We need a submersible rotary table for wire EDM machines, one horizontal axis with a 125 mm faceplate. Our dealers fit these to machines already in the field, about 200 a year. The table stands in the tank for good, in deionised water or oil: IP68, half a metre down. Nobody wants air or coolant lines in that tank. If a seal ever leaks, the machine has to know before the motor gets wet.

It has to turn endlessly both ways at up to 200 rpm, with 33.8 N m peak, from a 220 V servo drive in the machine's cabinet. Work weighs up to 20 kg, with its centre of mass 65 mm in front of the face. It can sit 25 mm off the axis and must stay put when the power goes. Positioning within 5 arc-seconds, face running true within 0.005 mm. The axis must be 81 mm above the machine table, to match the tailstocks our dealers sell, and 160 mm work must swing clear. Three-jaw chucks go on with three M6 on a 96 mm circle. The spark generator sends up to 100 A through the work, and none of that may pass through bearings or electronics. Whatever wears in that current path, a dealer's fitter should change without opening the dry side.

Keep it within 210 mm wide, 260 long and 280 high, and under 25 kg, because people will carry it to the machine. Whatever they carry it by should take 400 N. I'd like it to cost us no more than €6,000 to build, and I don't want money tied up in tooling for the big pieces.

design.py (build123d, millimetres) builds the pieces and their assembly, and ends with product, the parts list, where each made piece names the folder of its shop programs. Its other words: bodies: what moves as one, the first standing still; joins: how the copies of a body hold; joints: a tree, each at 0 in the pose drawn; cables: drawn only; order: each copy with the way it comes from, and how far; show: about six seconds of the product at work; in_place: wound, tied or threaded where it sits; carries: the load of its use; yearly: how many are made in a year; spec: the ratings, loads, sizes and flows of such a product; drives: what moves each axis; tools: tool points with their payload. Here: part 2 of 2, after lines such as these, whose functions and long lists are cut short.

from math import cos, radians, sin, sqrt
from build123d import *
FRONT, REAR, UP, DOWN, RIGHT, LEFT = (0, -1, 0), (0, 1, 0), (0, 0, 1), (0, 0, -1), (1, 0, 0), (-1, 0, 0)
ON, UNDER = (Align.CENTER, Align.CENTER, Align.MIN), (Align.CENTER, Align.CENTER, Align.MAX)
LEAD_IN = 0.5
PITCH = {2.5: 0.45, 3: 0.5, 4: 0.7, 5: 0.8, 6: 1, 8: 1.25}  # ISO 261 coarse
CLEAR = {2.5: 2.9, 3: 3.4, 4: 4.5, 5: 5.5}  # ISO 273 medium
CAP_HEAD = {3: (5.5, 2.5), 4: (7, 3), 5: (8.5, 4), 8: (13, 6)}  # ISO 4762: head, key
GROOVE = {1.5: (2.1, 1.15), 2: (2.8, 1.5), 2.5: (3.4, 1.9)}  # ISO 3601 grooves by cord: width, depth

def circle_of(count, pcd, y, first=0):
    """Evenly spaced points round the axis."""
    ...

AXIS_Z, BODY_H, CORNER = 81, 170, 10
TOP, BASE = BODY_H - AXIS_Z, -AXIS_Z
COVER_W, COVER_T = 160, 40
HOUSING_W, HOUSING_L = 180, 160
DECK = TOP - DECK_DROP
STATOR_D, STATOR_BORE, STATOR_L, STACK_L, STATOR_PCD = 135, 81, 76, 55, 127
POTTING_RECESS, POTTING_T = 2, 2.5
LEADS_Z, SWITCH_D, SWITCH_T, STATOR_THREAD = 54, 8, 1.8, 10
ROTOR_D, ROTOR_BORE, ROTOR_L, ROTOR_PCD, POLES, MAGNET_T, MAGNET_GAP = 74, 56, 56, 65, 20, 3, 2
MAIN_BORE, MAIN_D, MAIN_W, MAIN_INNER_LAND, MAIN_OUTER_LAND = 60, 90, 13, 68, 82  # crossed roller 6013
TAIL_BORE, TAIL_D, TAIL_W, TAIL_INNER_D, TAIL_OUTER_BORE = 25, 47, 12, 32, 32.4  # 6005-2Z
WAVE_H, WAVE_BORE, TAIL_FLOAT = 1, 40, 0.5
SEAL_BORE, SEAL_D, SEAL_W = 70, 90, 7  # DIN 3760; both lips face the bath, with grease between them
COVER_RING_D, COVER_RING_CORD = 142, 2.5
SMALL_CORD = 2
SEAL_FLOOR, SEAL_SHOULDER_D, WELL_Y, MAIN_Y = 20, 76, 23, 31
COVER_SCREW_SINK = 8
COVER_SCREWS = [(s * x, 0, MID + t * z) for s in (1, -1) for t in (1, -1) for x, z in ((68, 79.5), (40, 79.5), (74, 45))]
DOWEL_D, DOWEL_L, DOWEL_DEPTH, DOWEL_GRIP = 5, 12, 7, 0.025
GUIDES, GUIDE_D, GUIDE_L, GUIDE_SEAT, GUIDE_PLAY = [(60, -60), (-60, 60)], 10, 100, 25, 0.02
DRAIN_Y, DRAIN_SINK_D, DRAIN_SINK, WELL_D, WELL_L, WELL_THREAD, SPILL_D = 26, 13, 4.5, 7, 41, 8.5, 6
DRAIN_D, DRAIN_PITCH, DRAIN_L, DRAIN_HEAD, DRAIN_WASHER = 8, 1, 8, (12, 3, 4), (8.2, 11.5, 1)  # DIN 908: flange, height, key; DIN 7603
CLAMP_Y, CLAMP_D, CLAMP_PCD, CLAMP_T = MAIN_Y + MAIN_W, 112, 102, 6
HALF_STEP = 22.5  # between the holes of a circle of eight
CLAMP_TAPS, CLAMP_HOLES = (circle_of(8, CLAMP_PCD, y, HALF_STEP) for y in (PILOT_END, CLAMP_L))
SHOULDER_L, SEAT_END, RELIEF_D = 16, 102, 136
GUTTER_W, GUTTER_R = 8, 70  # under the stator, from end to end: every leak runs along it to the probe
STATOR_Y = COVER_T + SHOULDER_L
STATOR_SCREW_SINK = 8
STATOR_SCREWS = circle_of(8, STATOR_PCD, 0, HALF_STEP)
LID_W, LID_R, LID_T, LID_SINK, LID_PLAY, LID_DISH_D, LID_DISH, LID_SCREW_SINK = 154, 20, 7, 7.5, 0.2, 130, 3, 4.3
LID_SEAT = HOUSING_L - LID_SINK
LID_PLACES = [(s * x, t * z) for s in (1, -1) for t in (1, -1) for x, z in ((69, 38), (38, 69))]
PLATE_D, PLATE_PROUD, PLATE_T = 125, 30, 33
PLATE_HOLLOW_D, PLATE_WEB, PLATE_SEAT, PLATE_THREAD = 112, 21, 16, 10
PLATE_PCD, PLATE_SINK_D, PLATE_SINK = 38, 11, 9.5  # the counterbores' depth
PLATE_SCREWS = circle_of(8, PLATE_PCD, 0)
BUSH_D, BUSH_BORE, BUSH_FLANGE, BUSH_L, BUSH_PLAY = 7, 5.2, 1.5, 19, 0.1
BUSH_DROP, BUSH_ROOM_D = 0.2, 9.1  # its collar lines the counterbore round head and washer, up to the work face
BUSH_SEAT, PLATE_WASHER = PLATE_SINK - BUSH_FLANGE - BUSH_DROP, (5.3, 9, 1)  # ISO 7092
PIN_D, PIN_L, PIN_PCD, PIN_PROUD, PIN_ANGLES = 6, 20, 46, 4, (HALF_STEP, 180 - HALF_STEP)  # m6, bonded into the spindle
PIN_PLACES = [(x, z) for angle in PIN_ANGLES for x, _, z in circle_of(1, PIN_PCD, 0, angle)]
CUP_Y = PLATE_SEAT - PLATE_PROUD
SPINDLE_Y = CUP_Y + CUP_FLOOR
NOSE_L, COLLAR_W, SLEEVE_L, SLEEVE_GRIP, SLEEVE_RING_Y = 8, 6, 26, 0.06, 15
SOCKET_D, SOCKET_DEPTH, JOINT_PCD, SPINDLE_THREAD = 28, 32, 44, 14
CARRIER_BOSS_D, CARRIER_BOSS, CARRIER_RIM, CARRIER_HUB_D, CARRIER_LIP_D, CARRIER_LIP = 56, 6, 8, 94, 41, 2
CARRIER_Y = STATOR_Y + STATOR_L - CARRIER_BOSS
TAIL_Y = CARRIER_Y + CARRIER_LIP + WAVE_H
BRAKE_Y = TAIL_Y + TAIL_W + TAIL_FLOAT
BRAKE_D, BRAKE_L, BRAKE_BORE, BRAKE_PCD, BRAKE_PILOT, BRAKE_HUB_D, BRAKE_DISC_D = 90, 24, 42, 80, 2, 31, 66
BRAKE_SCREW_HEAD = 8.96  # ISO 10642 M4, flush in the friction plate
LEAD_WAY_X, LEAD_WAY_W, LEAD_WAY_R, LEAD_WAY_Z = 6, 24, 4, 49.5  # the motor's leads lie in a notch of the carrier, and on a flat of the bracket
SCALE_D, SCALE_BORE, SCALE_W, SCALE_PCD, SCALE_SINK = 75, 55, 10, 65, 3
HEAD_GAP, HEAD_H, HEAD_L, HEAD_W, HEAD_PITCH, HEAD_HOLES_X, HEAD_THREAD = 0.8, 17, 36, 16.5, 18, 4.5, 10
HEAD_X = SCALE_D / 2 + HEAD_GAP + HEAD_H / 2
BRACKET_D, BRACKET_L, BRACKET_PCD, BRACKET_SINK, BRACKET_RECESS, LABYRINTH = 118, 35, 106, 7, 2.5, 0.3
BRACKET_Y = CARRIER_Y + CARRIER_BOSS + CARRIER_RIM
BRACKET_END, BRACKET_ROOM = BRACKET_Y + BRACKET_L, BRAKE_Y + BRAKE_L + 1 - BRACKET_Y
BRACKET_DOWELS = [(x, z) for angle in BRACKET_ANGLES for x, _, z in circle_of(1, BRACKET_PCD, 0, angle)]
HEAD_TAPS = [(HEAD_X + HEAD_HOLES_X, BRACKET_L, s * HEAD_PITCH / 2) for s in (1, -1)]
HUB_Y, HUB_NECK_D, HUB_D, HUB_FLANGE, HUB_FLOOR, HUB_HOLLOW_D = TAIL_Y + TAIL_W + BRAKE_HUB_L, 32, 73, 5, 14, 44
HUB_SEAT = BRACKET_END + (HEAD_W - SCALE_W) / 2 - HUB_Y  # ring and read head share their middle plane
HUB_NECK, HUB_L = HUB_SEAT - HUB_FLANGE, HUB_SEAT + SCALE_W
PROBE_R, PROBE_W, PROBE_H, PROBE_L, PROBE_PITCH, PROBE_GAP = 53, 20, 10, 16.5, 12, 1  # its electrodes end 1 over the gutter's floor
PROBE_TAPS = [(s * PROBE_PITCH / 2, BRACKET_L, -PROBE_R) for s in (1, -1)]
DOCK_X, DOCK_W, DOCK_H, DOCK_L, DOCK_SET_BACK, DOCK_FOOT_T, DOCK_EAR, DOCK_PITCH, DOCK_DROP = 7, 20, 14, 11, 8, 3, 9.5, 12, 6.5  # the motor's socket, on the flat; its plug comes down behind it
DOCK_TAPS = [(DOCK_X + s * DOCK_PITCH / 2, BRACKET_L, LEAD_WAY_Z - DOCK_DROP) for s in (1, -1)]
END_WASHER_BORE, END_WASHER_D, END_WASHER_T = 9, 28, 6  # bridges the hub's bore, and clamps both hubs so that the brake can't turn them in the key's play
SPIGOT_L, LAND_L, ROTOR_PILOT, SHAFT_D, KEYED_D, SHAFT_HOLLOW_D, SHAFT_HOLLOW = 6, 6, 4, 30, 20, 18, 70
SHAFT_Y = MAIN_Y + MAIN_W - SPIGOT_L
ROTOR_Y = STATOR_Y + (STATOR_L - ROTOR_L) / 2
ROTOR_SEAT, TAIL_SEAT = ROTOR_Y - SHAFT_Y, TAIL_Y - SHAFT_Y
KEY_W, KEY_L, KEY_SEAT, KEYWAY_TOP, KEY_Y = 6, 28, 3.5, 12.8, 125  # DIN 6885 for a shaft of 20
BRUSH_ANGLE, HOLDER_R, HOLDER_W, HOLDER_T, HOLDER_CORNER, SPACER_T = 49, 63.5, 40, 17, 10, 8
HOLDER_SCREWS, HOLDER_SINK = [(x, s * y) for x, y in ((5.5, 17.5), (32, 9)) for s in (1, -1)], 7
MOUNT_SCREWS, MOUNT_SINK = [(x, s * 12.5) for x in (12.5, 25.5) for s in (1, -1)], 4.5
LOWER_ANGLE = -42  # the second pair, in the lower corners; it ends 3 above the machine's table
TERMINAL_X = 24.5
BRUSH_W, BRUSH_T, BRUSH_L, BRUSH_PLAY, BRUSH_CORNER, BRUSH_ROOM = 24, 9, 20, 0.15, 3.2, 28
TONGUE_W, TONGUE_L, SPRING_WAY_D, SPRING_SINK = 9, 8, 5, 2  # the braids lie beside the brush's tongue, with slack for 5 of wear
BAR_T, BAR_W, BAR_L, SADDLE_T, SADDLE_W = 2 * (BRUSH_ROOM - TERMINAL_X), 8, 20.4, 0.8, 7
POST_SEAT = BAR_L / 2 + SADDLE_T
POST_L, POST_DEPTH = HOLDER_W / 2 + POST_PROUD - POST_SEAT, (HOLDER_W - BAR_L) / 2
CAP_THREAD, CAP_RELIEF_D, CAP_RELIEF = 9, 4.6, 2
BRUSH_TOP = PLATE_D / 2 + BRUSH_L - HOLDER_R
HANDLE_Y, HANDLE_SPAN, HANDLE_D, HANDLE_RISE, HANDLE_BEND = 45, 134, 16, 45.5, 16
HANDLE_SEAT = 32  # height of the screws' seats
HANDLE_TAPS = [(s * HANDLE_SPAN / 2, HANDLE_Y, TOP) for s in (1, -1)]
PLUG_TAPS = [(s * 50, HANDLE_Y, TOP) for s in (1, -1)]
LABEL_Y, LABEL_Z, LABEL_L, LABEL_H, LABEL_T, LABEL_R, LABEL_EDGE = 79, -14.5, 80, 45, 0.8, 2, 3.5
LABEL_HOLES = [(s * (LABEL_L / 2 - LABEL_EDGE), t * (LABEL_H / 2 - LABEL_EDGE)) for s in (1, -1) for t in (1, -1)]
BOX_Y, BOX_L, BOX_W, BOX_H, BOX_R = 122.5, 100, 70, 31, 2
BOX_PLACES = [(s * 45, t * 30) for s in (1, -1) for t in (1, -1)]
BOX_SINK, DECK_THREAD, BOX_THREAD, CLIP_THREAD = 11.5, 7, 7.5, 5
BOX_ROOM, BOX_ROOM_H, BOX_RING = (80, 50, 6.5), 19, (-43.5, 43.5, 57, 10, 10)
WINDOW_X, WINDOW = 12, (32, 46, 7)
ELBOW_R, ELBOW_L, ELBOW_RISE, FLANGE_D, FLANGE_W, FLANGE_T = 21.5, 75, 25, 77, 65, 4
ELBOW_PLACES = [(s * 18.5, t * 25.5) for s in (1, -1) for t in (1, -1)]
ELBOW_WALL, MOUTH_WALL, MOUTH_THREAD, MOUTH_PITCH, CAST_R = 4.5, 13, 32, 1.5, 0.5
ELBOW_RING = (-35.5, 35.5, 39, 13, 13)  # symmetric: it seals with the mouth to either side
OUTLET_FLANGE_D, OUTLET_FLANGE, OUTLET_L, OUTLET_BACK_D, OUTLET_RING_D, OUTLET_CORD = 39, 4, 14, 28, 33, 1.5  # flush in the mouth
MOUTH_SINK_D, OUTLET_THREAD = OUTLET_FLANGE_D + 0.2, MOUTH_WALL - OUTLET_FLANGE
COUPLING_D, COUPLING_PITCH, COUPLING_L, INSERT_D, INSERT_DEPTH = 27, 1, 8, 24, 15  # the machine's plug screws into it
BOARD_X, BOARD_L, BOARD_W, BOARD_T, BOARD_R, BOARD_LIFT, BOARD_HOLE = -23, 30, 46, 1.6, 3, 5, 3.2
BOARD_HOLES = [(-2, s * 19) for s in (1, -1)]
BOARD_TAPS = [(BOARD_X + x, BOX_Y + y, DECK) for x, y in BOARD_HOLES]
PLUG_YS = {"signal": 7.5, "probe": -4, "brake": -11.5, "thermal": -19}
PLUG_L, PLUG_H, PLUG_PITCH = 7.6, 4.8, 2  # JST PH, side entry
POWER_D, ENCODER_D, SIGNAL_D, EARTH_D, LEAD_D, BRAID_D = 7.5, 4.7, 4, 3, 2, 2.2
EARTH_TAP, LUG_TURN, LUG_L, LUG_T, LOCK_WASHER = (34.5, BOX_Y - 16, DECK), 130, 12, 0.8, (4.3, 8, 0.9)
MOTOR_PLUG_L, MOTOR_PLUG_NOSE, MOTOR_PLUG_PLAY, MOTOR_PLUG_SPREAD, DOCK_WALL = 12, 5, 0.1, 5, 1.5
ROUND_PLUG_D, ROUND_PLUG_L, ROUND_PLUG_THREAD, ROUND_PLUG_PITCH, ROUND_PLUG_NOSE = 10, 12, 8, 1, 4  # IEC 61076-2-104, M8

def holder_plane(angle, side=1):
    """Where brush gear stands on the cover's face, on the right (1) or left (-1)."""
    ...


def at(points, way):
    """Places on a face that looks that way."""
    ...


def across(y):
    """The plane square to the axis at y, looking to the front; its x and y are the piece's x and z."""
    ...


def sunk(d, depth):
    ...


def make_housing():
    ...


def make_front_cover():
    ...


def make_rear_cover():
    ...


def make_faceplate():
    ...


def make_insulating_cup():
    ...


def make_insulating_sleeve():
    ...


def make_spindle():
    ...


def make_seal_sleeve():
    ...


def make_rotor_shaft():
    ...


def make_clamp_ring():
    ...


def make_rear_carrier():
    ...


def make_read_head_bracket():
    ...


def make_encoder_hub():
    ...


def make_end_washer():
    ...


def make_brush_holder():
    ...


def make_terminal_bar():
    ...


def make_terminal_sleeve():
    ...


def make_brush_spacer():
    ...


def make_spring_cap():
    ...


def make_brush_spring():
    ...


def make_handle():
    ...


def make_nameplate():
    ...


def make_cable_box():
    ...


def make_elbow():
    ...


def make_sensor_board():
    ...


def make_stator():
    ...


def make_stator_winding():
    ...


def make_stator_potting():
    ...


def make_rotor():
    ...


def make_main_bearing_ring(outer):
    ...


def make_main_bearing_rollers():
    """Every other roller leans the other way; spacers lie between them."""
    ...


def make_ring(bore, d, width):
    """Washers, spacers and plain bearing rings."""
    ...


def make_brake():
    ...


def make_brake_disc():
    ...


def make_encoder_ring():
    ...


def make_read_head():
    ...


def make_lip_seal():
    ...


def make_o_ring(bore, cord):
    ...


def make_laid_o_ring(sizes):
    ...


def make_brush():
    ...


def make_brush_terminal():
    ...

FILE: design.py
def make_leak_probe():
    with BuildPart() as probe:
        with BuildSketch(across(0)):
            RectangleRounded(PROBE_W, PROBE_H, 2)
            with GridLocations(PROBE_PITCH, 0, 2, 1):
                Circle(CLEAR[3] / 2, mode=Mode.SUBTRACT)
        extrude(amount=-PROBE_L)
        with Locations((0, PROBE_L - 1, 0)), GridLocations(3, 0, 2, 1):  # at its rear end, which is lowest when the table stands upright
            Cylinder(0.5, GUTTER_R - PROBE_GAP - PROBE_R, align=UNDER)
    return probe.part


def make_connector():
    width, depth = GROOVE[OUTLET_CORD]
    with BuildPart() as connector:
        Cylinder(OUTLET_FLANGE_D / 2, OUTLET_FLANGE, align=ON)
        add(make_ring(OUTLET_RING_D, OUTLET_RING_D + 2 * width, depth), mode=Mode.SUBTRACT)
        Cylinder(MOUTH_THREAD / 2, OUTLET_THREAD, align=UNDER)
        Cylinder(OUTLET_BACK_D / 2, OUTLET_L, align=UNDER)
        with Locations((0, 0, OUTLET_FLANGE)):
            sunk(COUPLING_D, COUPLING_L)
            Box(OUTLET_FLANGE_D + 1, 4, 1.5, align=UNDER, mode=Mode.SUBTRACT)  # for a peg spanner
        with BuildSketch(Plane.XY.offset(OUTLET_FLANGE - INSERT_DEPTH)):
            Circle(INSERT_D / 2)
            with Locations((INSERT_D / 2, 0)):  # keying rib
                Rectangle(3, 2.5, mode=Mode.SUBTRACT)
            with PolarLocations(4, 4, 45):  # phases and earth
                Circle(1, mode=Mode.SUBTRACT)
            with PolarLocations(9, 14):  # encoder and signals
                Circle(0.5, mode=Mode.SUBTRACT)
        extrude(amount=INSERT_DEPTH - COUPLING_L, mode=Mode.SUBTRACT)
    return connector.part


def plug_nose(play=0):
    """The motor plug's section; one clipped corner keys it."""
    with BuildSketch(across(0), mode=Mode.PRIVATE) as nose:
        Rectangle(DOCK_W - 2 * (DOCK_WALL + play), DOCK_H - 2 * (DOCK_WALL + play))
        chamfer(nose.vertices().group_by(Axis.Y)[-1].sort_by(Axis.X)[-1], 3)
    return nose.sketch


def make_motor_socket():
    """Its origin is the middle of its mouth. An ear hangs over the bracket's rear face."""
    with BuildPart() as dock:
        Box(DOCK_W, DOCK_L, DOCK_H, align=(Align.CENTER, Align.MAX, Align.CENTER))
        with Locations((0, 0, -DOCK_H / 2)):
            Box(DOCK_W, DOCK_SET_BACK + DOCK_FOOT_T, DOCK_WALL, align=(Align.CENTER, Align.MIN, Align.MIN))
        with BuildSketch(across(DOCK_SET_BACK)):
            with Locations((0, -DOCK_H / 2)):
                Rectangle(DOCK_W, DOCK_EAR, align=(Align.CENTER, Align.MAX))
                with Locations((0, -DOCK_DROP)), GridLocations(DOCK_PITCH, 0, 2, 1):
                    Circle(CLEAR[3] / 2, mode=Mode.SUBTRACT)
        extrude(amount=-DOCK_FOOT_T)
        extrude(plug_nose(), amount=MOTOR_PLUG_NOSE, mode=Mode.SUBTRACT)
        with at([(0, 0, 0)], REAR):
            sunk(3, DOCK_L - 1)
    return dock.part


def make_motor_plug():
    with BuildPart() as plug:
        extrude(plug_nose(MOTOR_PLUG_PLAY), amount=MOTOR_PLUG_NOSE)
        with Locations((0, 0, DOCK_H / 2)):
            Box(DOCK_W, MOTOR_PLUG_L, DOCK_H - DOCK_WALL - MOTOR_PLUG_PLAY, align=(Align.CENTER, Align.MIN, Align.MAX))
        with at([(0, MOTOR_PLUG_L, 0)], REAR):
            sunk(CLEAR[3], MOTOR_PLUG_L + MOTOR_PLUG_NOSE)
    return plug.part


def make_encoder_plug():
    with BuildPart() as plug:
        Cylinder(ROUND_PLUG_D / 2, ROUND_PLUG_L, align=ON)
        chamfer(plug.edges().sort_by(Axis.Z)[-1], 1.5)
        Cylinder(ROUND_PLUG_THREAD / 2, ROUND_PLUG_NOSE, align=UNDER)
    return plug.part


def make_plug(poles):
    with BuildPart() as plug:
        Box(PLUG_L, PLUG_PITCH * (poles + 1) - 0.1, PLUG_H, align=(Align.MAX, Align.CENTER, Align.MIN))
        with Locations((0, 0, PLUG_H)):  # keying slot
            Box(PLUG_L / 2, PLUG_PITCH * (poles - 1), 0.6, align=(Align.MAX, Align.CENTER, Align.MAX), mode=Mode.SUBTRACT)
    return plug.part


def make_earth_lug():
    with BuildPart() as lug:
        with BuildSketch():
            Circle(4)
            Rectangle(LUG_L - 1, 3, align=(Align.MIN, Align.CENTER))
            Circle(LOCK_WASHER[0] / 2, mode=Mode.SUBTRACT)
        extrude(amount=LUG_T)
        with at([(LUG_L, 0, EARTH_D / 2 + 0.6)], RIGHT):  # crimp barrel
            Cylinder(EARTH_D / 2 + 0.5, LUG_L / 2, align=UNDER)
    return lug.part


def make_key():
    with BuildPart() as key:
        with BuildSketch():
            SlotOverall(KEY_L, KEY_W, rotation=90)
        extrude(amount=KEY_W)
    return key.part


# Standard fasteners
def make_dowel(d, length):
    with BuildPart() as dowel:
        Cylinder(d / 2, length, align=ON)
        chamfer(dowel.edges().filter_by(GeomType.CIRCLE), d / 10)
    return dowel.part


def hex_socket(z, key, depth):
    with BuildSketch(Plane.XY.offset(z), mode=Mode.PRIVATE) as socket:
        RegularPolygon(key / 2, 6, major_radius=False)
    extrude(socket.sketch, amount=-depth, mode=Mode.SUBTRACT)


def make_cap_screw(size, length):
    head, key = CAP_HEAD[size]
    with BuildPart() as screw:
        Cylinder(head / 2, size, align=ON)
        Cylinder(size / 2, length, align=UNDER)
        rims = screw.edges().filter_by(GeomType.CIRCLE).sort_by(Axis.Z)
        chamfer([rims[0], rims[-1]], size / 10)
        hex_socket(size, key, 0.55 * size)
    return screw.part


def make_countersunk_screw(size, length, head, key):
    with BuildPart() as screw:
        Cone(size / 2, head / 2, (head - size) / 2, align=UNDER)
        Cylinder(size / 2, length, align=UNDER)
        hex_socket(0, key, 0.45 * size)
    return screw.part


def make_drain_plug():
    flange, height, key = DRAIN_HEAD
    with BuildPart() as plug:
        Cylinder(flange / 2, height, align=ON)
        Cylinder(DRAIN_D / 2, DRAIN_L, align=UNDER)
        hex_socket(height, key, key)
    return plug.part


def make_round_head_screw(size, length, head, height, key=None):
    """Button head with a key size, pan head with a cross without."""
    with BuildPart() as screw:
        Cylinder(head / 2, height, align=ON)
        fillet(screw.edges().sort_by(Axis.Z)[-1], 0.8 * height)
        Cylinder(size / 2, length, align=UNDER)
        if key:
            hex_socket(height, key, 0.6 * height)
        else:
            with Locations(*[Location((0, 0, height), (0, 0, turn)) for turn in (0, 90)]):
                Box(size, size / 4, height / 2, align=UNDER, mode=Mode.SUBTRACT)
    return screw.part


def make_set_screw(size, length, key):
    with BuildPart() as screw:
        Cylinder(size / 2, length, align=UNDER)
        chamfer(screw.edges().sort_by(Axis.Z)[0], size / 10)
        hex_socket(0, key, 0.4 * size)
    return screw.part


def on_axis(y):
    return Location((0, y, AXIS_Z))


def seats(base, points, way, sink=0):
    """Places of fasteners on a piece's face that looks that way."""
    return [base * Plane(Vector(p) - Vector(way) * sink, z_dir=way).location for p in points]


def seat(base, point, way, sink=0):
    return seats(base, [point], way, sink)[0]


COVER, BODY, PLATE, SPINDLE, SHAFT = (on_axis(y) for y in (0, COVER_T, -PLATE_PROUD, SPINDLE_Y, SHAFT_Y))
LID_Y = COVER_T + LID_SEAT
BOX = BODY * Location((0, BOX_Y, DECK))
ELBOW = BOX * Location((0, 0, BOX_H))
BOARD = BOX * Location((BOARD_X, 0, BOARD_LIFT))
OUTLET = seat(ELBOW, (-ELBOW_L / 2, 0, ELBOW_RISE), LEFT, OUTLET_FLANGE)
BRACKET = on_axis(BRACKET_Y)
READ_HEAD, PROBE = (BRACKET * Location((x, BRACKET_L, z)) for x, z in ((HEAD_X, 0), (0, -PROBE_R)))
DOCK = BRACKET * Location((DOCK_X, BRACKET_L - DOCK_SET_BACK, LEAD_WAY_Z + DOCK_H / 2))
HEAD_SOCKET = READ_HEAD * Location((0, HEAD_W / 2, HEAD_L / 2))
LABEL = BODY * Plane((HOUSING_W / 2, LABEL_Y, LABEL_Z), x_dir=REAR, z_dir=RIGHT).location
SPACERS = [COVER * holder_plane(angle, side).location for angle in (BRUSH_ANGLE, LOWER_ANGLE) for side in (1, -1)]
HOLDERS = [place * Location((0, 0, SPACER_T)) for place in SPACERS]
TERMINALS = [seat(h, (TERMINAL_X, side * (POST_SEAT + POST_L), HOLDER_T / 2), (0, side, 0)) for h in HOLDERS for side in (1, -1)]
PLUGS = {name: BOARD * Location((BOARD_L / 2, y, BOARD_T)) for name, y in PLUG_YS.items()}
REAR_POTTING_Y = STATOR_Y + STATOR_L - POTTING_RECESS
EARTH = BODY * Location(EARTH_TAP, (0, 0, LUG_TURN))
TERMINAL_WASHER = (4.3, 9, 0.8)

if __name__ == "__main__":
    cover_ring, cover_ring_sink = make_o_ring(COVER_RING_D, COVER_RING_CORD), GROOVE[COVER_RING_CORD][1] / 2
    small_ring_sink, sleeve_ring_bore = GROOVE[SMALL_CORD][1] / 2, MAIN_BORE - GROOVE[SMALL_CORD][1] - SMALL_CORD
    potting, seal, bush = make_stator_potting(), make_lip_seal(), make_insulating_sleeve()
    spacer, holder, brush, spring, cap = make_brush_spacer(), make_brush_holder(), make_brush(), make_brush_spring(), make_spring_cap()
    m3 = {length: make_cap_screw(3, length) for length in (10, 12, 16, 20, 25)}
    m4 = {length: make_cap_screw(4, length) for length in (8, 10, 12, 16, 25, 35, 65)}
    m5 = {length: make_cap_screw(5, length) for length in (25, 35, 40)}
    plug, pin, bar = make_set_screw(6, 10, 3), make_dowel(PIN_D, PIN_L), make_terminal_bar()
    terminal, label_screw = make_round_head_screw(4, 18, 7.6, 2.2, 2.5), make_round_head_screw(2.5, 6, 5, 2.1)
    dowel, washer, post, lead_plug = make_dowel(DOWEL_D, DOWEL_L), make_ring(*TERMINAL_WASHER), make_ring(BOARD_HOLE, 6, BOARD_LIFT), make_plug(2)
    guide, brake_screw, plate_washer = make_dowel(GUIDE_D, GUIDE_L), make_countersunk_screw(4, 30, BRAKE_SCREW_HEAD, 2.5), make_ring(*PLATE_WASHER)
    saddle, terminal_sleeve = make_brush_terminal(), make_terminal_sleeve()
    assembly = Compound(children=[
        BODY * make_housing(),  # Housing-1
        on_axis(STATOR_Y) * make_stator(),  # Stator-1
        on_axis(STATOR_Y + STATOR_L / 2) * make_stator_winding(),  # Stator winding-1
        on_axis(STATOR_Y + POTTING_RECESS) * potting,  # Front potting-1
        on_axis(REAR_POTTING_Y - POTTING_T) * potting,  # Rear potting-1
        seat(COVER, (0, REAR_POTTING_Y, LEADS_Z), REAR) * make_dowel(SWITCH_D, SWITCH_T),  # Thermal switch-1
        *[place * m4[16] for place in seats(BODY, STATOR_SCREWS, FRONT, STATOR_SCREW_SINK)],  # Stator screw
        COVER * make_front_cover(),  # Front cover-1
        *[place * guide for place in seats(COVER, [(x, COVER_T, z) for x, z in GUIDES], REAR, GUIDE_SEAT)],  # Cover dowel
        *[seat(COVER, (0, y, 0), REAR) * cover_ring for y in (COVER_T - cover_ring_sink, LID_Y + cover_ring_sink)],  # Cover O-ring
        *[place * m5[40] for place in seats(COVER, COVER_SCREWS, FRONT, COVER_SCREW_SINK)],  # Cover screw
        on_axis(MAIN_Y) * make_main_bearing_ring(outer=True),  # Main bearing outer ring-1
        on_axis(MAIN_Y) * make_main_bearing_ring(outer=False),  # Main bearing inner ring-1
        on_axis(MAIN_Y + MAIN_W / 2) * make_main_bearing_rollers(),  # Main bearing rollers-1
        on_axis(CLAMP_Y) * make_clamp_ring(),  # Clamp ring-1
        *[place * m4[12] for place in seats(on_axis(CLAMP_Y), CLAMP_HOLES, REAR)],  # Clamp screw
        *[on_axis(SEAL_FLOOR - k * SEAL_W) * seal for k in (1, 2)],  # Lip seal
        seat(COVER, (0, DRAIN_Y, BASE), DOWN, DRAIN_SINK) * make_ring(*DRAIN_WASHER),  # Drain washer-1
        seat(COVER, (0, DRAIN_Y, BASE), DOWN, DRAIN_SINK - DRAIN_WASHER[2]) * make_drain_plug(),  # Drain plug-1
        SPINDLE * make_spindle(),  # Spindle-1
        seat(SPINDLE, (0, SLEEVE_RING_Y, 0), REAR) * make_o_ring(sleeve_ring_bore, SMALL_CORD),  # Sleeve O-ring-1
        on_axis(MAIN_Y - COLLAR_W - SLEEVE_L) * make_seal_sleeve(),  # Seal sleeve-1
        seat(SHAFT, circle_of(1, JOINT_PCD, SPIGOT_L, HALF_STEP)[0], REAR, DOWEL_L / 2) * dowel,  # Shaft dowel-1
        SHAFT * make_rotor_shaft(),  # Rotor shaft-1
        *[place * m5[35] for place in seats(SHAFT, circle_of(8, JOINT_PCD, ROTOR_SEAT + ROTOR_PILOT), REAR)],  # Shaft screw
        on_axis(ROTOR_Y) * make_rotor(),  # Rotor-1
        *[place * m4[65] for place in seats(on_axis(ROTOR_Y), circle_of(8, ROTOR_PCD, ROTOR_L, HALF_STEP), REAR)],  # Rotor screw
        on_axis(CARRIER_Y) * make_rear_carrier(),  # Rear carrier-1
        *[place * m4[16] for place in seats(on_axis(CARRIER_Y), circle_of(8, STATOR_PCD, CARRIER_BOSS + CARRIER_RIM, HALF_STEP), REAR)],  # Carrier screw
        seat(COVER, (0, TAIL_Y, 0), FRONT) * make_ring(WAVE_BORE, TAIL_D - 1, WAVE_H),  # Wave washer-1
        seat(COVER, (0, TAIL_Y, 0), REAR) * make_ring(TAIL_OUTER_BORE, TAIL_D, TAIL_W),  # Tail bearing outer ring-1
        seat(COVER, (0, TAIL_Y, 0), REAR) * make_ring(TAIL_BORE, TAIL_INNER_D, TAIL_W),  # Tail bearing inner ring-1
        SHAFT * Location((0, KEY_Y, KEYED_D / 2 - KEY_SEAT)) * make_key(),  # Key-1
        on_axis(BRAKE_Y) * make_brake(),  # Brake-1
        on_axis(TAIL_Y + TAIL_W) * make_brake_disc(),  # Brake disc-1
        *[place * brake_screw for place in seats(on_axis(BRAKE_Y), circle_of(4, BRAKE_PCD, BRAKE_L, 45), REAR)],  # Brake screw
        *[place * dowel for place in seats(BRACKET, [(x, 0, z) for x, z in BRACKET_DOWELS], REAR, DOWEL_L / 2)],  # Bracket dowel
        BRACKET * make_read_head_bracket(),  # Read head bracket-1
        *[place * m4[35] for place in seats(BRACKET, circle_of(4, BRACKET_PCD, BRACKET_L, 45), REAR, BRACKET_SINK)],  # Bracket screw
        on_axis(HUB_Y) * make_encoder_hub(),  # Encoder hub-1
        on_axis(HUB_Y + HUB_FLOOR) * make_end_washer(),  # End washer-1
        seat(on_axis(HUB_Y), (0, HUB_FLOOR + END_WASHER_T, 0), REAR) * make_cap_screw(8, 20),  # End screw-1
        on_axis(HUB_Y + HUB_SEAT) * make_encoder_ring(),  # Encoder ring-1
        *[place * m3[12] for place in seats(on_axis(HUB_Y), circle_of(6, SCALE_PCD, HUB_L), REAR, SCALE_SINK)],  # Encoder screw
        READ_HEAD * make_read_head(),  # Read head-1
        *[place * m3[25] for place in seats(BRACKET, HEAD_TAPS, REAR, -HEAD_W)],  # Read head screw
        HEAD_SOCKET * make_encoder_plug(),  # Encoder plug-1
        PROBE * make_leak_probe(),  # Leak probe-1
        *[place * m3[25] for place in seats(BRACKET, PROBE_TAPS, REAR, -PROBE_L)],  # Probe screw
        DOCK * make_motor_socket(),  # Motor socket-1
        *[place * m3[10] for place in seats(BRACKET, DOCK_TAPS, REAR, -DOCK_FOOT_T)],  # Socket screw
        DOCK * make_motor_plug(),  # Motor plug-1
        seat(DOCK, (0, MOTOR_PLUG_L, 0), REAR) * m3[20],  # Plug screw-1
        on_axis(LID_Y) * make_rear_cover(),  # Rear cover-1
        *[place * m4[10] for place in seats(on_axis(LID_Y), [(x, LID_T, z) for x, z in LID_PLACES], REAR, LID_SCREW_SINK)],  # Rear cover screw
        *[place * post for place in seats(BODY, BOARD_TAPS, UP)],  # Board spacer
        BOARD * make_sensor_board(),  # Sensor board-1
        PLUGS["signal"] * make_plug(6),  # Signal plug-1
        *[PLUGS[name] * lead_plug for name in ("probe", "brake", "thermal")],  # Lead plug
        *[place * m3[12] for place in seats(BOARD, [(x, y, BOARD_T) for x, y in BOARD_HOLES], UP)],  # Board screw
        EARTH * make_earth_lug(),  # Earth lug-1
        EARTH * Location((0, 0, LUG_T)) * make_ring(*LOCK_WASHER),  # Earth lock washer-1
        EARTH * Location((0, 0, LUG_T + LOCK_WASHER[2])) * m4[8],  # Earth screw-1
        BOX * Location((0, 0, small_ring_sink)) * make_laid_o_ring(BOX_RING),  # Box O-ring-1
        BOX * make_cable_box(),  # Cable box-1
        *[place * m4[25] for place in seats(ELBOW, [(x, y, 0) for x, y in BOX_PLACES], UP, BOX_SINK)],  # Box screw
        ELBOW * Location((0, 0, -small_ring_sink)) * make_laid_o_ring(ELBOW_RING),  # Elbow O-ring-1
        ELBOW * make_elbow(),  # Elbow-1
        *[place * m4[10] for place in seats(ELBOW, [(x, y, FLANGE_T) for x, y in ELBOW_PLACES], UP)],  # Elbow screw
        OUTLET * Location((0, 0, GROOVE[OUTLET_CORD][1] / 2)) * make_o_ring(OUTLET_RING_D, OUTLET_CORD),  # Connector O-ring-1
        OUTLET * make_connector(),  # Connector-1
        *[place * pin for place in seats(PLATE, [(x, PLATE_SEAT, z) for x, z in PIN_PLACES], REAR, PIN_PROUD)],  # Ceramic dowel
        on_axis(CUP_Y) * make_insulating_cup(),  # Insulating cup-1
        PLATE * make_faceplate(),  # Faceplate-1
        *[PLATE * Location(p) * bush for p in circle_of(8, PLATE_PCD, BUSH_DROP)],  # Insulating sleeve
        *[place * plate_washer for place in seats(PLATE, PLATE_SCREWS, FRONT, PLATE_SINK - BUSH_FLANGE)],  # Faceplate washer
        *[place * m5[25] for place in seats(PLATE, PLATE_SCREWS, FRONT, PLATE_SINK - BUSH_FLANGE - PLATE_WASHER[2])],  # Faceplate screw
        *[place * spacer for place in SPACERS],  # Brush spacer
        *[s * Location((x, y, SPACER_T - MOUNT_SINK)) * m3[10] for s in SPACERS for x, y in MOUNT_SCREWS],  # Spacer screw
        *[place * holder for place in HOLDERS],  # Brush holder
        *[h * Location((BRUSH_ROOM - BAR_T, 0, HOLDER_T / 2), (0, 90, 0)) * bar for h in HOLDERS],  # Terminal bar
        *[h * Location((0, 0, HOLDER_T / 2)) * brush for h in HOLDERS],  # Brush
        *[h * Location((0, 0, HOLDER_T / 2)) * saddle for h in HOLDERS],  # Brush terminal
        *[h * Location((x, y, HOLDER_T - HOLDER_SINK)) * m3[16] for h in HOLDERS for x, y in HOLDER_SCREWS],  # Holder screw
        *[seat(h, (BRUSH_TOP, 0, HOLDER_T / 2), RIGHT, SPRING_SINK) * spring for h in HOLDERS],  # Brush spring
        *[h * Location((HOLDER_W, 0, HOLDER_T / 2), (0, 0, -90)) * cap for h in HOLDERS],  # Spring cap
        *[place * Location((0, 0, 0), (-90, 0, 0)) * terminal_sleeve for place in TERMINALS],  # Terminal sleeve
        *[place * washer for place in TERMINALS],  # Terminal washer
        *[place * Location((0, 0, TERMINAL_WASHER[2])) * terminal for place in TERMINALS],  # Terminal screw
        BODY * Location((0, HANDLE_Y, TOP)) * make_handle(),  # Handle-1
        *[place * m5[40] for place in seats(BODY, HANDLE_TAPS, UP, -HANDLE_SEAT)],  # Handle screw
        *[place * plug for place in seats(BODY, PLUG_TAPS, UP)],  # Top plug
        LABEL * make_nameplate(),  # Nameplate-1
        *[LABEL * Location((u, v, LABEL_T)) * label_screw for u, v in LABEL_HOLES],  # Nameplate screw
    ])


def copies(name, count):
    return [f"{name}-{k + 1}" for k in range(count)]


def put(names, way, travel=60):
    return {"put": [names] if isinstance(names, str) else names, "from": list(way), "travel": travel}


def heading(place, way):
    """A piece's own direction in the product."""
    return tuple((place * Location(way)).position - place.position)


def cable(d, finish, *stations):
    return {"d": d, "finish": finish, "through": [["frame", list(p), list(way)] for p, way in stations]}


def to_outlet(x, y, level, bend):
    """Up into the elbow at x, and to the connector's back, y and level off its middle."""
    _, middle, z = OUTLET.position + Vector(0, y, level)
    return [((x, middle, z - bend), UP), ((x - bend, middle, z), LEFT), ((OUTLET.position.X + OUTLET_L, middle, z), LEFT)]


def round_bracket(angle, y):
    """In the gap between bracket and bore, where nothing turns; clockwise as seen from the front."""
    x, _, z = circle_of(1, (BRACKET_D + RELIEF_D) / 2, y, angle)[0]
    return (x, y, AXIS_Z + z), (sin(radians(angle)), 0, -cos(radians(angle)))


def socket(name):
    return PLUGS[name].position + Vector(0, 0, PLUG_H / 2)


def to_board(name):
    """Up through the window and into a plug on the board."""
    x, y, z = socket(name)
    return [((0, y, z + x), UP), ((x, y, z), LEFT)]


def braid(holder, side):
    """2.5 mm2, in a bow from the brush's shoulder to its saddle."""
    start, end = BRUSH_TOP - TONGUE_L, BRUSH_ROOM - BAR_T - SADDLE_T
    near, far = (TONGUE_W + BRAID_D + 0.5) / 2, (BRUSH_W - BRAID_D - 0.5) / 2
    stations = [((start, near), (0.3, 1)), (((start + end) / 2, far), (1, 0)), ((end, near), (0.3, -1))]
    return cable(BRAID_D, "copper", *[((holder * Location((x, side * y, HOLDER_T / 2))).position, heading(holder, (u, side * v, 0))) for (x, y), (u, v) in stations])


def stator_threads():
    return [thread(False, 4, PITCH[4], (x, y, z), (x, y + way * STATOR_THREAD, z)) for x, _, z in STATOR_SCREWS for y, way in ((0, 1), (STATOR_L, -1))]


def thread(male, d, pitch, start, end):
    return {"male": male, "d": d, "pitch": pitch, "from": list(start), "to": list(end)}


def made(folder, material, finish, **more):
    return {"folder": folder, "material": material, "finish": finish, **more}


def screws(size, finish="stainless steel", **more):
    return {"bought": size, "finish": finish, **more}


def rubber(name, grams):
    return {"bought": name, "material": "rubber FKM", "finish": "black rubber", "grams": grams}


ALLOY, BLACK, DARK, IVORY = "aluminium 6061-T6", "black anodised", "blackened steel", "#dcd8cc plastic"
MOTOR = "frameless torque motor 135 x 76, three-phase, 20 poles, 11.5 N m rated, 33.8 N m peak at 13.5 A"
MAIN_BEARING = "crossed roller bearing CRB 6013 UU, 60 x 90 x 13, preloaded"
BRAKE = "spring-applied holding brake 9 N m, 24 V 14 W, bore 20"
BRUSH = "copper-graphite brush 24 x 9 x 20 with two braids of 2.5 mm2 and a saddle terminal, 50 A"
STATOR_PARTS = ["Stator-1", "Stator winding-1", "Front potting-1", "Rear potting-1", "Thermal switch-1"]
POWER_X, SIGNAL_X = DOCK_X + MOTOR_PLUG_SPREAD, DOCK_X - MOTOR_PLUG_SPREAD
DOCK_Y, MOTOR_PLUG_Y, DOCK_TOP = DOCK.position.Y - DOCK_L / 2, DOCK.position.Y + MOTOR_PLUG_L / 2, DOCK.position.Z + DOCK_H / 2
WORK_OVERHANG = 65  # to the middle of 20 kg of steel, 160 across
HEAD_Y, LEAD_BEND, SIGNAL_BEND, ENCODER_X = HEAD_SOCKET.position.Y, 7, 13, 23

EARTH_START = (EARTH * Location((LUG_L, 0, EARTH_D / 2 + 0.6))).position
PROBE_LOOP_Y, THERMAL_Y = socket("probe").Y, socket("thermal").Y
# The motor's plug hangs on the pigtails: out of its socket, to the window's middle, up the window, and on through the box's top
MOTOR_PLUG_WAY = [[0, MOTOR_PLUG_NOSE + LEAD_IN, 0], [WINDOW_X - DOCK_X, 0, 0], [0, 0, 2 * DOCK_H], [0, -MOTOR_PLUG_L, 0], [0, 0, 90]]

product = {
    "name": "Submersible direct-drive rotary table, 125 mm",
    "yearly": 200,
    "pieces": {
        "Housing": made("housing", ALLOY, BLACK),
        "Front cover": made("front_cover", ALLOY, BLACK),
        "Rear cover": made("rear_cover", ALLOY, BLACK),
        "Cable box": made("cable_box", ALLOY, BLACK),
        "Elbow": made("elbow", "aluminium A356", "aluminium",  # satin silver under its electroless nickel
                      threads=[thread(False, MOUTH_THREAD, MOUTH_PITCH, (OUTLET_FLANGE - ELBOW_L / 2, 0, ELBOW_RISE), (MOUTH_WALL - ELBOW_L / 2, 0, ELBOW_RISE))]),
        "Handle": made("handle", "stainless steel 304", "stainless steel"),
        "Nameplate": made("nameplate", "stainless steel 304", "stainless steel"),
        "Faceplate": made("faceplate", "stainless steel 304", "stainless steel"),  # ground true to its seat and pilot; the last skim on the running table is left out
        "Insulating cup": made("insulating_cup", "PPS-GF40", IVORY),  # takes up 0.02% of water, so the bath doesn't move the face
        "Insulating sleeve": made("insulating_sleeve", "PPS-GF40", IVORY),
        "Spindle": made("spindle", "stainless steel 420", "stainless steel"),
        "Seal sleeve": made("seal_sleeve", "stainless steel 420", "stainless steel"),
        "Rotor shaft": made("rotor_shaft", "alloy steel 42CrMo4", "steel"),
        "Clamp ring": made("clamp_ring", "alloy steel 42CrMo4", DARK),
        "Rear carrier": made("rear_carrier", ALLOY, "aluminium"),
        "Read head bracket": made("read_head_bracket", ALLOY, "aluminium"),
        "Encoder hub": made("encoder_hub", "stainless steel 303", "stainless steel"),
        "End washer": made("end_washer", "alloy steel 42CrMo4", DARK),
        "Brush spacer": made("brush_spacer", "acetal (POM)", "white plastic"),
        "Brush holder": made("brush_holder", "PBT-GF30 V0", "black plastic",  # an insulator, so its screws touch nothing live
                             threads=[thread(False, 6, PITCH[6], (HOLDER_W, 0, HOLDER_T / 2), (BRUSH_ROOM, 0, HOLDER_T / 2))]),
        "Terminal bar": made("terminal_bar", "brass C360", "brass"),
        "Terminal sleeve": made("terminal_sleeve", "brass C360", "nickel"),
        "Spring cap": made("spring_cap", "stainless steel 304", DARK, threads=[thread(True, 6, PITCH[6], (0, -CAP_THREAD, 0), (0, -CAP_RELIEF, 0))]),
        "Brush spring": made("brush_spring", "stainless steel 304", "stainless steel"),
        "Sensor board": made("sensor_board", "FR4", "green plastic"),
        "Stator": {"bought": MOTOR, "material": "electrical steel M270-35A", "finish": "steel", "grams": 2200, "threads": stator_threads()},
        "Stator winding": {"bought": MOTOR, "material": "copper", "finish": "copper", "grams": 650},
        "Front potting": {"bought": MOTOR, "material": "epoxy", "finish": "black plastic", "grams": 25},
        "Rear potting": {"bought": MOTOR, "material": "epoxy", "finish": "black plastic", "grams": 25},
        "Thermal switch": {"bought": MOTOR, "material": "epoxy", "finish": "red plastic", "grams": 0.2},
        "Rotor": {"bought": MOTOR, "material": "steel", "finish": "nickel", "grams": 990},
        "Main bearing outer ring": {"bought": MAIN_BEARING, "material": "bearing steel 100Cr6", "finish": "steel", "grams": 150},
        "Main bearing rollers": {"bought": MAIN_BEARING, "material": "bearing steel 100Cr6", "finish": "chrome", "grams": 38},
        "Main bearing inner ring": {"bought": MAIN_BEARING, "material": "bearing steel 100Cr6", "finish": "steel", "grams": 120},
        "Tail bearing outer ring": {"bought": "BEARING 6005"},
        "Tail bearing inner ring": {"bought": "BEARING 6005"},
        "Wave washer": {"bought": "wave spring washer 40 x 46 for a 47 bearing, free 2.5, 100 N at 1", "material": "spring steel", "finish": DARK, "grams": 1},
        "Brake": {"bought": BRAKE, "material": "steel", "finish": "zinc steel", "grams": 700},
        "Brake disc": {"bought": BRAKE, "material": "steel", "finish": DARK, "grams": 130},
        "Encoder ring": {"bought": "absolute optical encoder ring 75 x 55 x 10, 26 bit", "material": "stainless steel 303", "finish": "stainless steel", "grams": 150},
        "Read head": {"bought": "absolute optical encoder read head, serial, 5 V 1.25 W, with M8 socket", "material": "aluminium", "finish": "black plastic", "grams": 18,
                      "threads": [thread(False, ROUND_PLUG_THREAD, ROUND_PLUG_PITCH, (0, HEAD_W / 2, HEAD_L / 2), (0, HEAD_W / 2, HEAD_L / 2 - ROUND_PLUG_NOSE - 2))]},
        "Encoder plug": {"bought": "keyed circular plug M8, 8 poles, screened", "material": "brass", "finish": "nickel", "grams": 5,
                         "threads": [thread(True, ROUND_PLUG_THREAD, ROUND_PLUG_PITCH, (0, 0, 0), (0, 0, -ROUND_PLUG_NOSE))]},
        "Leak probe": {"bought": "two-electrode leak probe for water, screw-on, 24 V", "material": "PEEK", "finish": "#c8b48c plastic", "grams": 5},
        "Connector": {"bought": "supply inlet, flush hybrid panel socket M32 x 1.5 with coupling thread M27 x 1, IP68, 4 poles 630 V 20 A and 14 signal poles, potted pigtails",
                      "material": "stainless steel 316", "finish": "stainless steel", "grams": 50,
                      "threads": [thread(True, MOUTH_THREAD, MOUTH_PITCH, (0, 0, 0), (0, 0, -OUTLET_THREAD)),
                                  thread(False, COUPLING_D, COUPLING_PITCH, (0, 0, OUTLET_FLANGE), (0, 0, OUTLET_FLANGE - COUPLING_L))]},
        "Motor socket": {"bought": "keyed hybrid socket, sealed, 4 poles 630 V 20 A with leading earth and 6 signal poles", "material": "PBT-GF30 V0", "finish": "black plastic", "grams": 8,
                         "threads": [thread(False, 3, PITCH[3], (0, -MOTOR_PLUG_NOSE, 0), (0, 1 - DOCK_L, 0))]},
        "Motor plug": {"bought": "keyed hybrid angle plug, sealed, 4 poles 630 V 20 A and 6 signal poles", "material": "PBT-GF30 V0", "finish": "orange plastic", "grams": 9},
        "Signal plug": {"bought": "JST PH 6-pole header with keyed plug, 2 A", "material": "PA6", "finish": "white plastic", "grams": 1},
        "Lead plug": {"bought": "JST PH 2-pole header with keyed plug, 2 A", "material": "PA6", "finish": "white plastic", "grams": 0.4},
        "Earth lug": {"bought": "crimp ring lug M4 for 1.5 mm2", "material": "copper", "finish": "tin", "grams": 1},
        "Earth lock washer": {"bought": "toothed lock washer DIN 6797 M4", "material": "spring steel", "finish": "zinc steel", "grams": 0.2},
        "Earth screw": screws("ISO4762 M4x8"),
        "Board spacer": {"bought": "nylon spacer 3.2 x 6 x 5", "material": "PA6", "finish": "white plastic", "grams": 0.1},
        "Brush": {"bought": BRUSH, "material": "copper graphite", "finish": "copper", "grams": 16},
        "Brush terminal": {"bought": BRUSH, "material": "copper", "finish": "tin", "grams": 1.3},
        "Lip seal": rubber("rotary shaft seal DIN 3760 A 70 x 90 x 7 FKM, stainless spring", 22),
        "Cover O-ring": rubber("ORING 142x2.5", 4),
        "Sleeve O-ring": rubber("ORING 56.5x2", 1),
        "Connector O-ring": rubber("ORING 33x1.5", 0.4),
        "Box O-ring": rubber("O-ring FKM 84 x 2, laid in its groove", 1.6),
        "Elbow O-ring": rubber("O-ring FKM 61 x 2, laid in its groove", 1.1),
        "Drain washer": {"bought": "sealing washer DIN 7603 A 8 x 11.5 x 1", "material": "aluminium", "finish": "aluminium", "grams": 0.3},
        "Drain plug": {"bought": "screw plug DIN 908 M8 x 1", "material": "stainless steel 316", "finish": "stainless steel", "grams": 5,
                       "threads": [thread(True, DRAIN_D, DRAIN_PITCH, (0, 0, 0), (0, 0, -DRAIN_L))]},
        "Faceplate washer": {"bought": "washer ISO 7092 M5, 5.3 x 9 x 1", "material": "stainless steel 316", "finish": "stainless steel", "grams": 0.3},
        "Key": {"bought": "parallel key DIN 6885 A 6 x 6 x 28", "material": "steel C45", "finish": "steel", "grams": 8},
        "Ceramic dowel": {"bought": "zirconia dowel pin 6 x 20", "material": "ceramic", "finish": "white plastic", "grams": 3.4},
        "Cover dowel": {"bought": "ISO2338 10x100", "material": "stainless steel 304", "finish": "stainless steel"},
        "Shaft dowel": {"bought": "ISO2338 5x12"},
        "Bracket dowel": {"bought": "ISO2338 5x12"},
        "Cover screw": screws("ISO4762 M5x40", DARK, material="stainless steel 316"),
        "Stator screw": screws("ISO4762 M4x16", DARK),
        "Carrier screw": screws("ISO4762 M4x16", DARK),
        "Clamp screw": screws("ISO4762 M4x12", DARK),
        "Shaft screw": screws("ISO4762 M5x35", DARK),
        "Rotor screw": screws("ISO4762 M4x65", DARK),
        "Brake screw": screws("ISO10642 M4x30", DARK),
        "Bracket screw": screws("ISO4762 M4x35", DARK),
        "End screw": screws("ISO4762 M8x20", DARK),
        "Encoder screw": screws("ISO4762 M3x12"),
        "Read head screw": screws("ISO4762 M3x25"),
        "Probe screw": screws("ISO4762 M3x25"),
        "Socket screw": screws("ISO4762 M3x10"),
        "Plug screw": screws("ISO4762 M3x20"),
        "Board screw": screws("ISO4762 M3x12"),
        "Rear cover screw": screws("ISO4762 M4x10"),
        "Box screw": screws("ISO4762 M4x25"),
        "Elbow screw": screws("ISO4762 M4x10"),
        "Faceplate screw": screws("ISO4762 M5x25"),
        "Spacer screw": screws("ISO4762 M3x10"),
        "Holder screw": screws("ISO4762 M3x16"),
        "Terminal screw": screws("ISO7380 M4x18", "nickel", material="brass"),
        "Terminal washer": screws("ISO7089 M4", "nickel", material="brass"),
        "Handle screw": screws("ISO4762 M5x40"),
        "Top plug": screws("ISO4026 M6x10"),
        "Nameplate screw": screws("ISO7045 M2.5x6"),
    },
    "bodies": {
        "frame": ["Housing-1"],
        "table": ["Spindle-1", "Sleeve O-ring-1", "Seal sleeve-1", "Main bearing inner ring-1", "Shaft dowel-1", "Rotor shaft-1", *copies("Shaft screw", 8), "Rotor-1", *copies("Rotor screw", 8),
                  "Tail bearing inner ring-1", "Key-1", "Brake disc-1", "Encoder hub-1", "End washer-1", "End screw-1", "Encoder ring-1", *copies("Encoder screw", 6),
                  *copies("Ceramic dowel", 2), "Insulating cup-1", "Faceplate-1", *copies("Insulating sleeve", 8), *copies("Faceplate washer", 8), *copies("Faceplate screw", 8)],
    },
    "joins": [
        ["Seal sleeve-1", "Spindle-1", "press"],  # against the collar
        ["Insulating cup-1", "Spindle-1", "press"],
        ["Faceplate-1", "Insulating cup-1", "press"],  # drawn on by its screws, and pushed off by them under a bridge on the work holes
        ["Shaft dowel-1", "Spindle-1", "press"],
        *[[name, "Spindle-1", "glue"] for name in copies("Ceramic dowel", 2)],  # two-part epoxy, which fills their play; a press would crack them
        *[[name, "Rear carrier-1", "press"] for name in copies("Bracket dowel", 2)],
        *[[name, "Front cover-1", "press"] for name in copies("Lip seal", 2) + copies("Cover dowel", 2)],
        *[[name, "Sensor board-1", "solder"] for name in ["Signal plug-1", *copies("Lead plug", 3)]],
    ],
    "joints": [{"name": "spindle", "type": "hinge", "on": "frame", "moves": "table", "at": [0, MAIN_Y + MAIN_W / 2, AXIS_Z], "axis": list(REAR)}],
    "drives": [{"joint": "spindle", "by": ["Stator-1", "Rotor-1"], "rated": 11.5, "peak": 33.8, "speed": 1200, "brake": True}],  # degrees a second: 200 rpm
    "tools": [{"on": "Faceplate-1", "at": [0, -PLATE_PROUD, AXIS_Z], "payload_kg": 20}],
    "carries": [{"on": ["Faceplate-1"], "newtons": 200}],  # with the base clamped to the machine's table
    # The servo drive stands in the machine's cabinet, with the fuses of all rails; these come in by the connector in the elbow.
    #   Its three pigtails hang down through box and window, and end in two keyed plugs that a hand reaches while the rear cover is off.
    # Motor: 3 x 220 V from the drive, 13.5 A peak and 4.6 A rated, by the screened power cable 4 x 1.5 mm2 to the motor's plug and socket, and on to the winding;
    #   the earth wire, 1.5 mm2, goes from that socket to its own screw in the housing.
    # Encoder: 5 V 0.25 A and serial data from the drive, by the screened encoder cable to its plug on the read head.
    # Control: 24 V 0.7 A by the signal cable 6 x 0.25 mm2, through the motor's plug and socket to the sensor board, and from its keyed plugs by two-core leads to
    #   the brake (the drive's brake output, 0.6 A, with a 28 V clamp on the board for a quick drop), the winding's thermal switch (the drive's over-temperature
    #   input) and the leak probe (comparator on the board; its line feeds the controller's input with 24 V while dry, so a broken wire reads as a leak).
    # At the machine's stop button or a leak alarm the drive brakes to rest, drops the brake output, and takes torque off 300 ms later (safe stop 1).
    # Discharge current, 100 A: work, faceplate, four brushes at 25 A each, their braids and saddles, the terminal bars and sleeves, to the lugs of the generator's own cable.
    #   Terminals and faceplate are bare, like the work: the machine's tank door cuts the generator.
    "cables": [
        cable(POWER_D, "orange rubber", ((POWER_X, MOTOR_PLUG_Y, DOCK_TOP), UP), *to_outlet(POWER_X, 5, 3, 24)),
        cable(SIGNAL_D, "grey rubber", ((SIGNAL_X, MOTOR_PLUG_Y, DOCK_TOP), UP), ((SIGNAL_X, MOTOR_PLUG_Y + 2, BOARD.position.Z), UP), *to_outlet(SIGNAL_X, 8, -7, SIGNAL_BEND)),
        cable(ENCODER_D, "green rubber", (HEAD_SOCKET.position + (0, 0, ROUND_PLUG_L), UP), (((HEAD_X + ENCODER_X) / 2, HEAD_Y - 1, AXIS_Z + LEAD_WAY_Z), (-0.9, -0.1, 0.4)),
              ((ENCODER_X, MOTOR_PLUG_Y + 1, AXIS_Z + RELIEF_D / 2), (0, -0.1, 1)), *to_outlet(ENCODER_X - 3, -5, 4, 20)),
        cable(POWER_D, "orange rubber", ((POWER_X, REAR_POTTING_Y, AXIS_Z + LEADS_Z), REAR), ((POWER_X, DOCK_Y - DOCK_L / 2, AXIS_Z + LEADS_Z), REAR)),
        cable(EARTH_D, "#9ab820 rubber", (EARTH_START, heading(EARTH, RIGHT)), (EARTH_START + (-10, 8.5, -11), (-0.25, 0, -1)), ((POWER_X + 2, DOCK_Y, DOCK_TOP), DOWN)),
        cable(SIGNAL_D, "grey rubber", (socket("signal"), RIGHT), (socket("signal") + (SIGNAL_BEND, -4, -SIGNAL_BEND), (0, -0.3, -1)), ((SIGNAL_X, DOCK_Y, DOCK_TOP), DOWN)),
        cable(LEAD_D, "black rubber", ((0, socket("brake").Y, AXIS_Z + BRAKE_D / 2), UP), *to_board("brake")),
        cable(LEAD_D, "red rubber", ((0, REAR_POTTING_Y + SWITCH_T, AXIS_Z + LEADS_Z), REAR), ((0, THERMAL_Y - LEAD_BEND, AXIS_Z + LEADS_Z), REAR),
              ((0, THERMAL_Y, AXIS_Z + LEADS_Z + LEAD_BEND), UP), *to_board("thermal")),
        cable(LEAD_D, "blue rubber", (PROBE.position + (-PROBE_W / 2, PROBE_L / 2, 0), LEFT), round_bracket(230, BRACKET_END + 2), round_bracket(180, PROBE_LOOP_Y), round_bracket(115, PROBE_LOOP_Y),
              ((-LEAD_BEND - 3, PROBE_LOOP_Y, DOCK_TOP), RIGHT), ((0, PROBE_LOOP_Y, DOCK_TOP + LEAD_BEND + 2), UP), *to_board("probe")),
        *[braid(holder, side) for holder in HOLDERS for side in (1, -1)],
    ],
    # Screws are class 12.9 inside and stainless in the bath, and go in with threadlocker; terminals, holder screws, spring caps and drain plug go in dry.
    "order": [
        {"put": ["Housing-1"]},
        put(STATOR_PARTS, REAR, 150), put(copies("Stator screw", 8), FRONT),
        {"group": "spindle", "steps": [
            {"put": ["Spindle-1"]}, {"put": ["Sleeve O-ring-1"], "in_place": "opened"},  # stretched over the nose
            put("Seal sleeve-1", FRONT), put("Shaft dowel-1", REAR), put(copies("Ceramic dowel", 2), FRONT), put("Insulating cup-1", FRONT)]},
        {"group": "head", "steps": [
            {"put": ["Front cover-1"]}, put(copies("Cover dowel", 2), REAR),
            put(["Main bearing outer ring-1", "Main bearing rollers-1", "Main bearing inner ring-1"], REAR), put("Clamp ring-1", REAR), put(copies("Clamp screw", 8), REAR),
            put("Drain washer-1", DOWN), put("Drain plug-1", DOWN),
            put("@spindle", FRONT, 80), put("Lip seal-1", FRONT), put("Lip seal-2", FRONT),
            put("Rotor shaft-1", REAR), put(copies("Shaft screw", 8), REAR, 160), put("Rotor-1", REAR, 130), put(copies("Rotor screw", 8), REAR, 140), put("Cover O-ring-1", REAR, 150)]},
        put("@head", FRONT, 160), put(copies("Cover screw", 12), FRONT),  # along its dowels; a jack screw in the shaft's M8 lets it in against the magnets' pull, and pushes it out again
        {"group": "carrier", "steps": [{"put": ["Rear carrier-1"]}, put(copies("Bracket dowel", 2), REAR)]},
        put("@carrier", REAR, 90), put("Wave washer-1", REAR, 90), put(["Tail bearing outer ring-1", "Tail bearing inner ring-1"], REAR, 90),
        put(copies("Carrier screw", 8), REAR, 90),  # tightened once the tail bearing has centred the carrier
        put("Key-1", UP, 100),
        put(["Brake-1", "Brake disc-1"], REAR, 70), put(copies("Brake screw", 4), REAR, 80), put("Read head bracket-1", REAR, 70), put(copies("Bracket screw", 4), REAR, 80),
        put("Encoder hub-1", REAR), put("End washer-1", REAR), put("End screw-1", REAR), put("Encoder ring-1", REAR),  # the spindle is held by its nose's threads against the end screw
        put(copies("Encoder screw", 6), REAR),  # the ring is trued first; what error is left is measured and stored in the drive
        put("Read head-1", REAR), put(copies("Read head screw", 2), REAR),  # its gap is set with a shim, in the play of its holes
        put("Leak probe-1", REAR), put(copies("Probe screw", 2), REAR), put("Motor socket-1", REAR), put(copies("Socket screw", 2), REAR),
        {"group": "board", "steps": [{"put": ["Sensor board-1"]}, put(["Signal plug-1", *copies("Lead plug", 3)], UP)]},
        put(copies("Board spacer", 2), UP), put("@board", UP), put(copies("Board screw", 2), UP),
        put("Earth lug-1", UP), put("Earth lock washer-1", UP), put("Earth screw-1", UP),
        {"group": "box", "steps": [{"put": ["Cable box-1"]}, put("Box O-ring-1", DOWN), put("Elbow O-ring-1", UP)]},
        put("@box", UP), put(copies("Box screw", 4), UP),
        {"group": "outlet", "steps": [{"put": ["Connector-1"]}, put("Connector O-ring-1", RIGHT)]},
        {"group": "hood", "steps": [{"put": ["Elbow-1"]}, put("@outlet", LEFT)]},  # plugs first; the loose pigtails turn with the connector
        {"put": ["Motor plug-1"], "path": MOTOR_PLUG_WAY}, put("@hood", UP), put(copies("Elbow screw", 4), UP),
        put("Plug screw-1", REAR), {"put": ["Encoder plug-1"], "path": [[0, 0, ROUND_PLUG_NOSE + 1], [0, 60, 0]]},
        {"group": "lid", "steps": [{"put": ["Rear cover-1"]}, put("Cover O-ring-2", FRONT)]},
        put("@lid", REAR), put(copies("Rear cover screw", 8), REAR),
        put("Faceplate-1", FRONT), *[put(copies(name, 8), FRONT) for name in ("Insulating sleeve", "Faceplate washer", "Faceplate screw")],
        put(copies("Brush spacer", 4), FRONT), put(copies("Spacer screw", 16), FRONT),
        *[step for k, holder in enumerate(HOLDERS, 1) for step in (
            {"group": f"brush set {k}", "steps": [{"put": [f"Terminal bar-{k}"]}, put([f"Brush-{k}", f"Brush terminal-{k}"], heading(holder, LEFT))]},
            {"group": f"brush gear {k}", "steps": [
                {"put": [f"Brush holder-{k}"]}, put(f"@brush set {k}", heading(holder, LEFT)),
                *[put(f"Terminal {part}-{2 * k - j}", heading(holder, way)) for j, way in ((1, REAR), (0, FRONT)) for part in ("sleeve", "washer", "screw")]]},
            put(f"@brush gear {k}", FRONT), put(f"Brush spring-{k}", heading(holder, RIGHT)), put(f"Spring cap-{k}", heading(holder, RIGHT)))],
        put(copies("Holder screw", 16), FRONT),
        put(copies("Top plug", 2), UP), put("Handle-1", UP), put(copies("Handle screw", 2), UP),
        put("Nameplate-1", RIGHT), put(copies("Nameplate screw", 4), RIGHT),
    ],
    "show": [
        {"move": {"spindle": 90}, "seconds": 0.8}, {"move": {"spindle": 180}, "seconds": 0.8}, {"move": {"spindle": -45}, "seconds": 1.4},
        {"move": {"spindle": 1080}, "seconds": 3, "steady": True},
    ],
    "spec": {"grams": 21400, "ip": 68, "volts": 220, "loads": [
        {"joint": "spindle", "newton_metres": 33.8}, {"on": "Handle-1", "newtons": 400, "way": list(UP)},
        {"on": "Faceplate-1", "newtons": 200, "way": list(DOWN), "at": [0, -PLATE_PROUD - WORK_OVERHANG, AXIS_Z]}]},
}
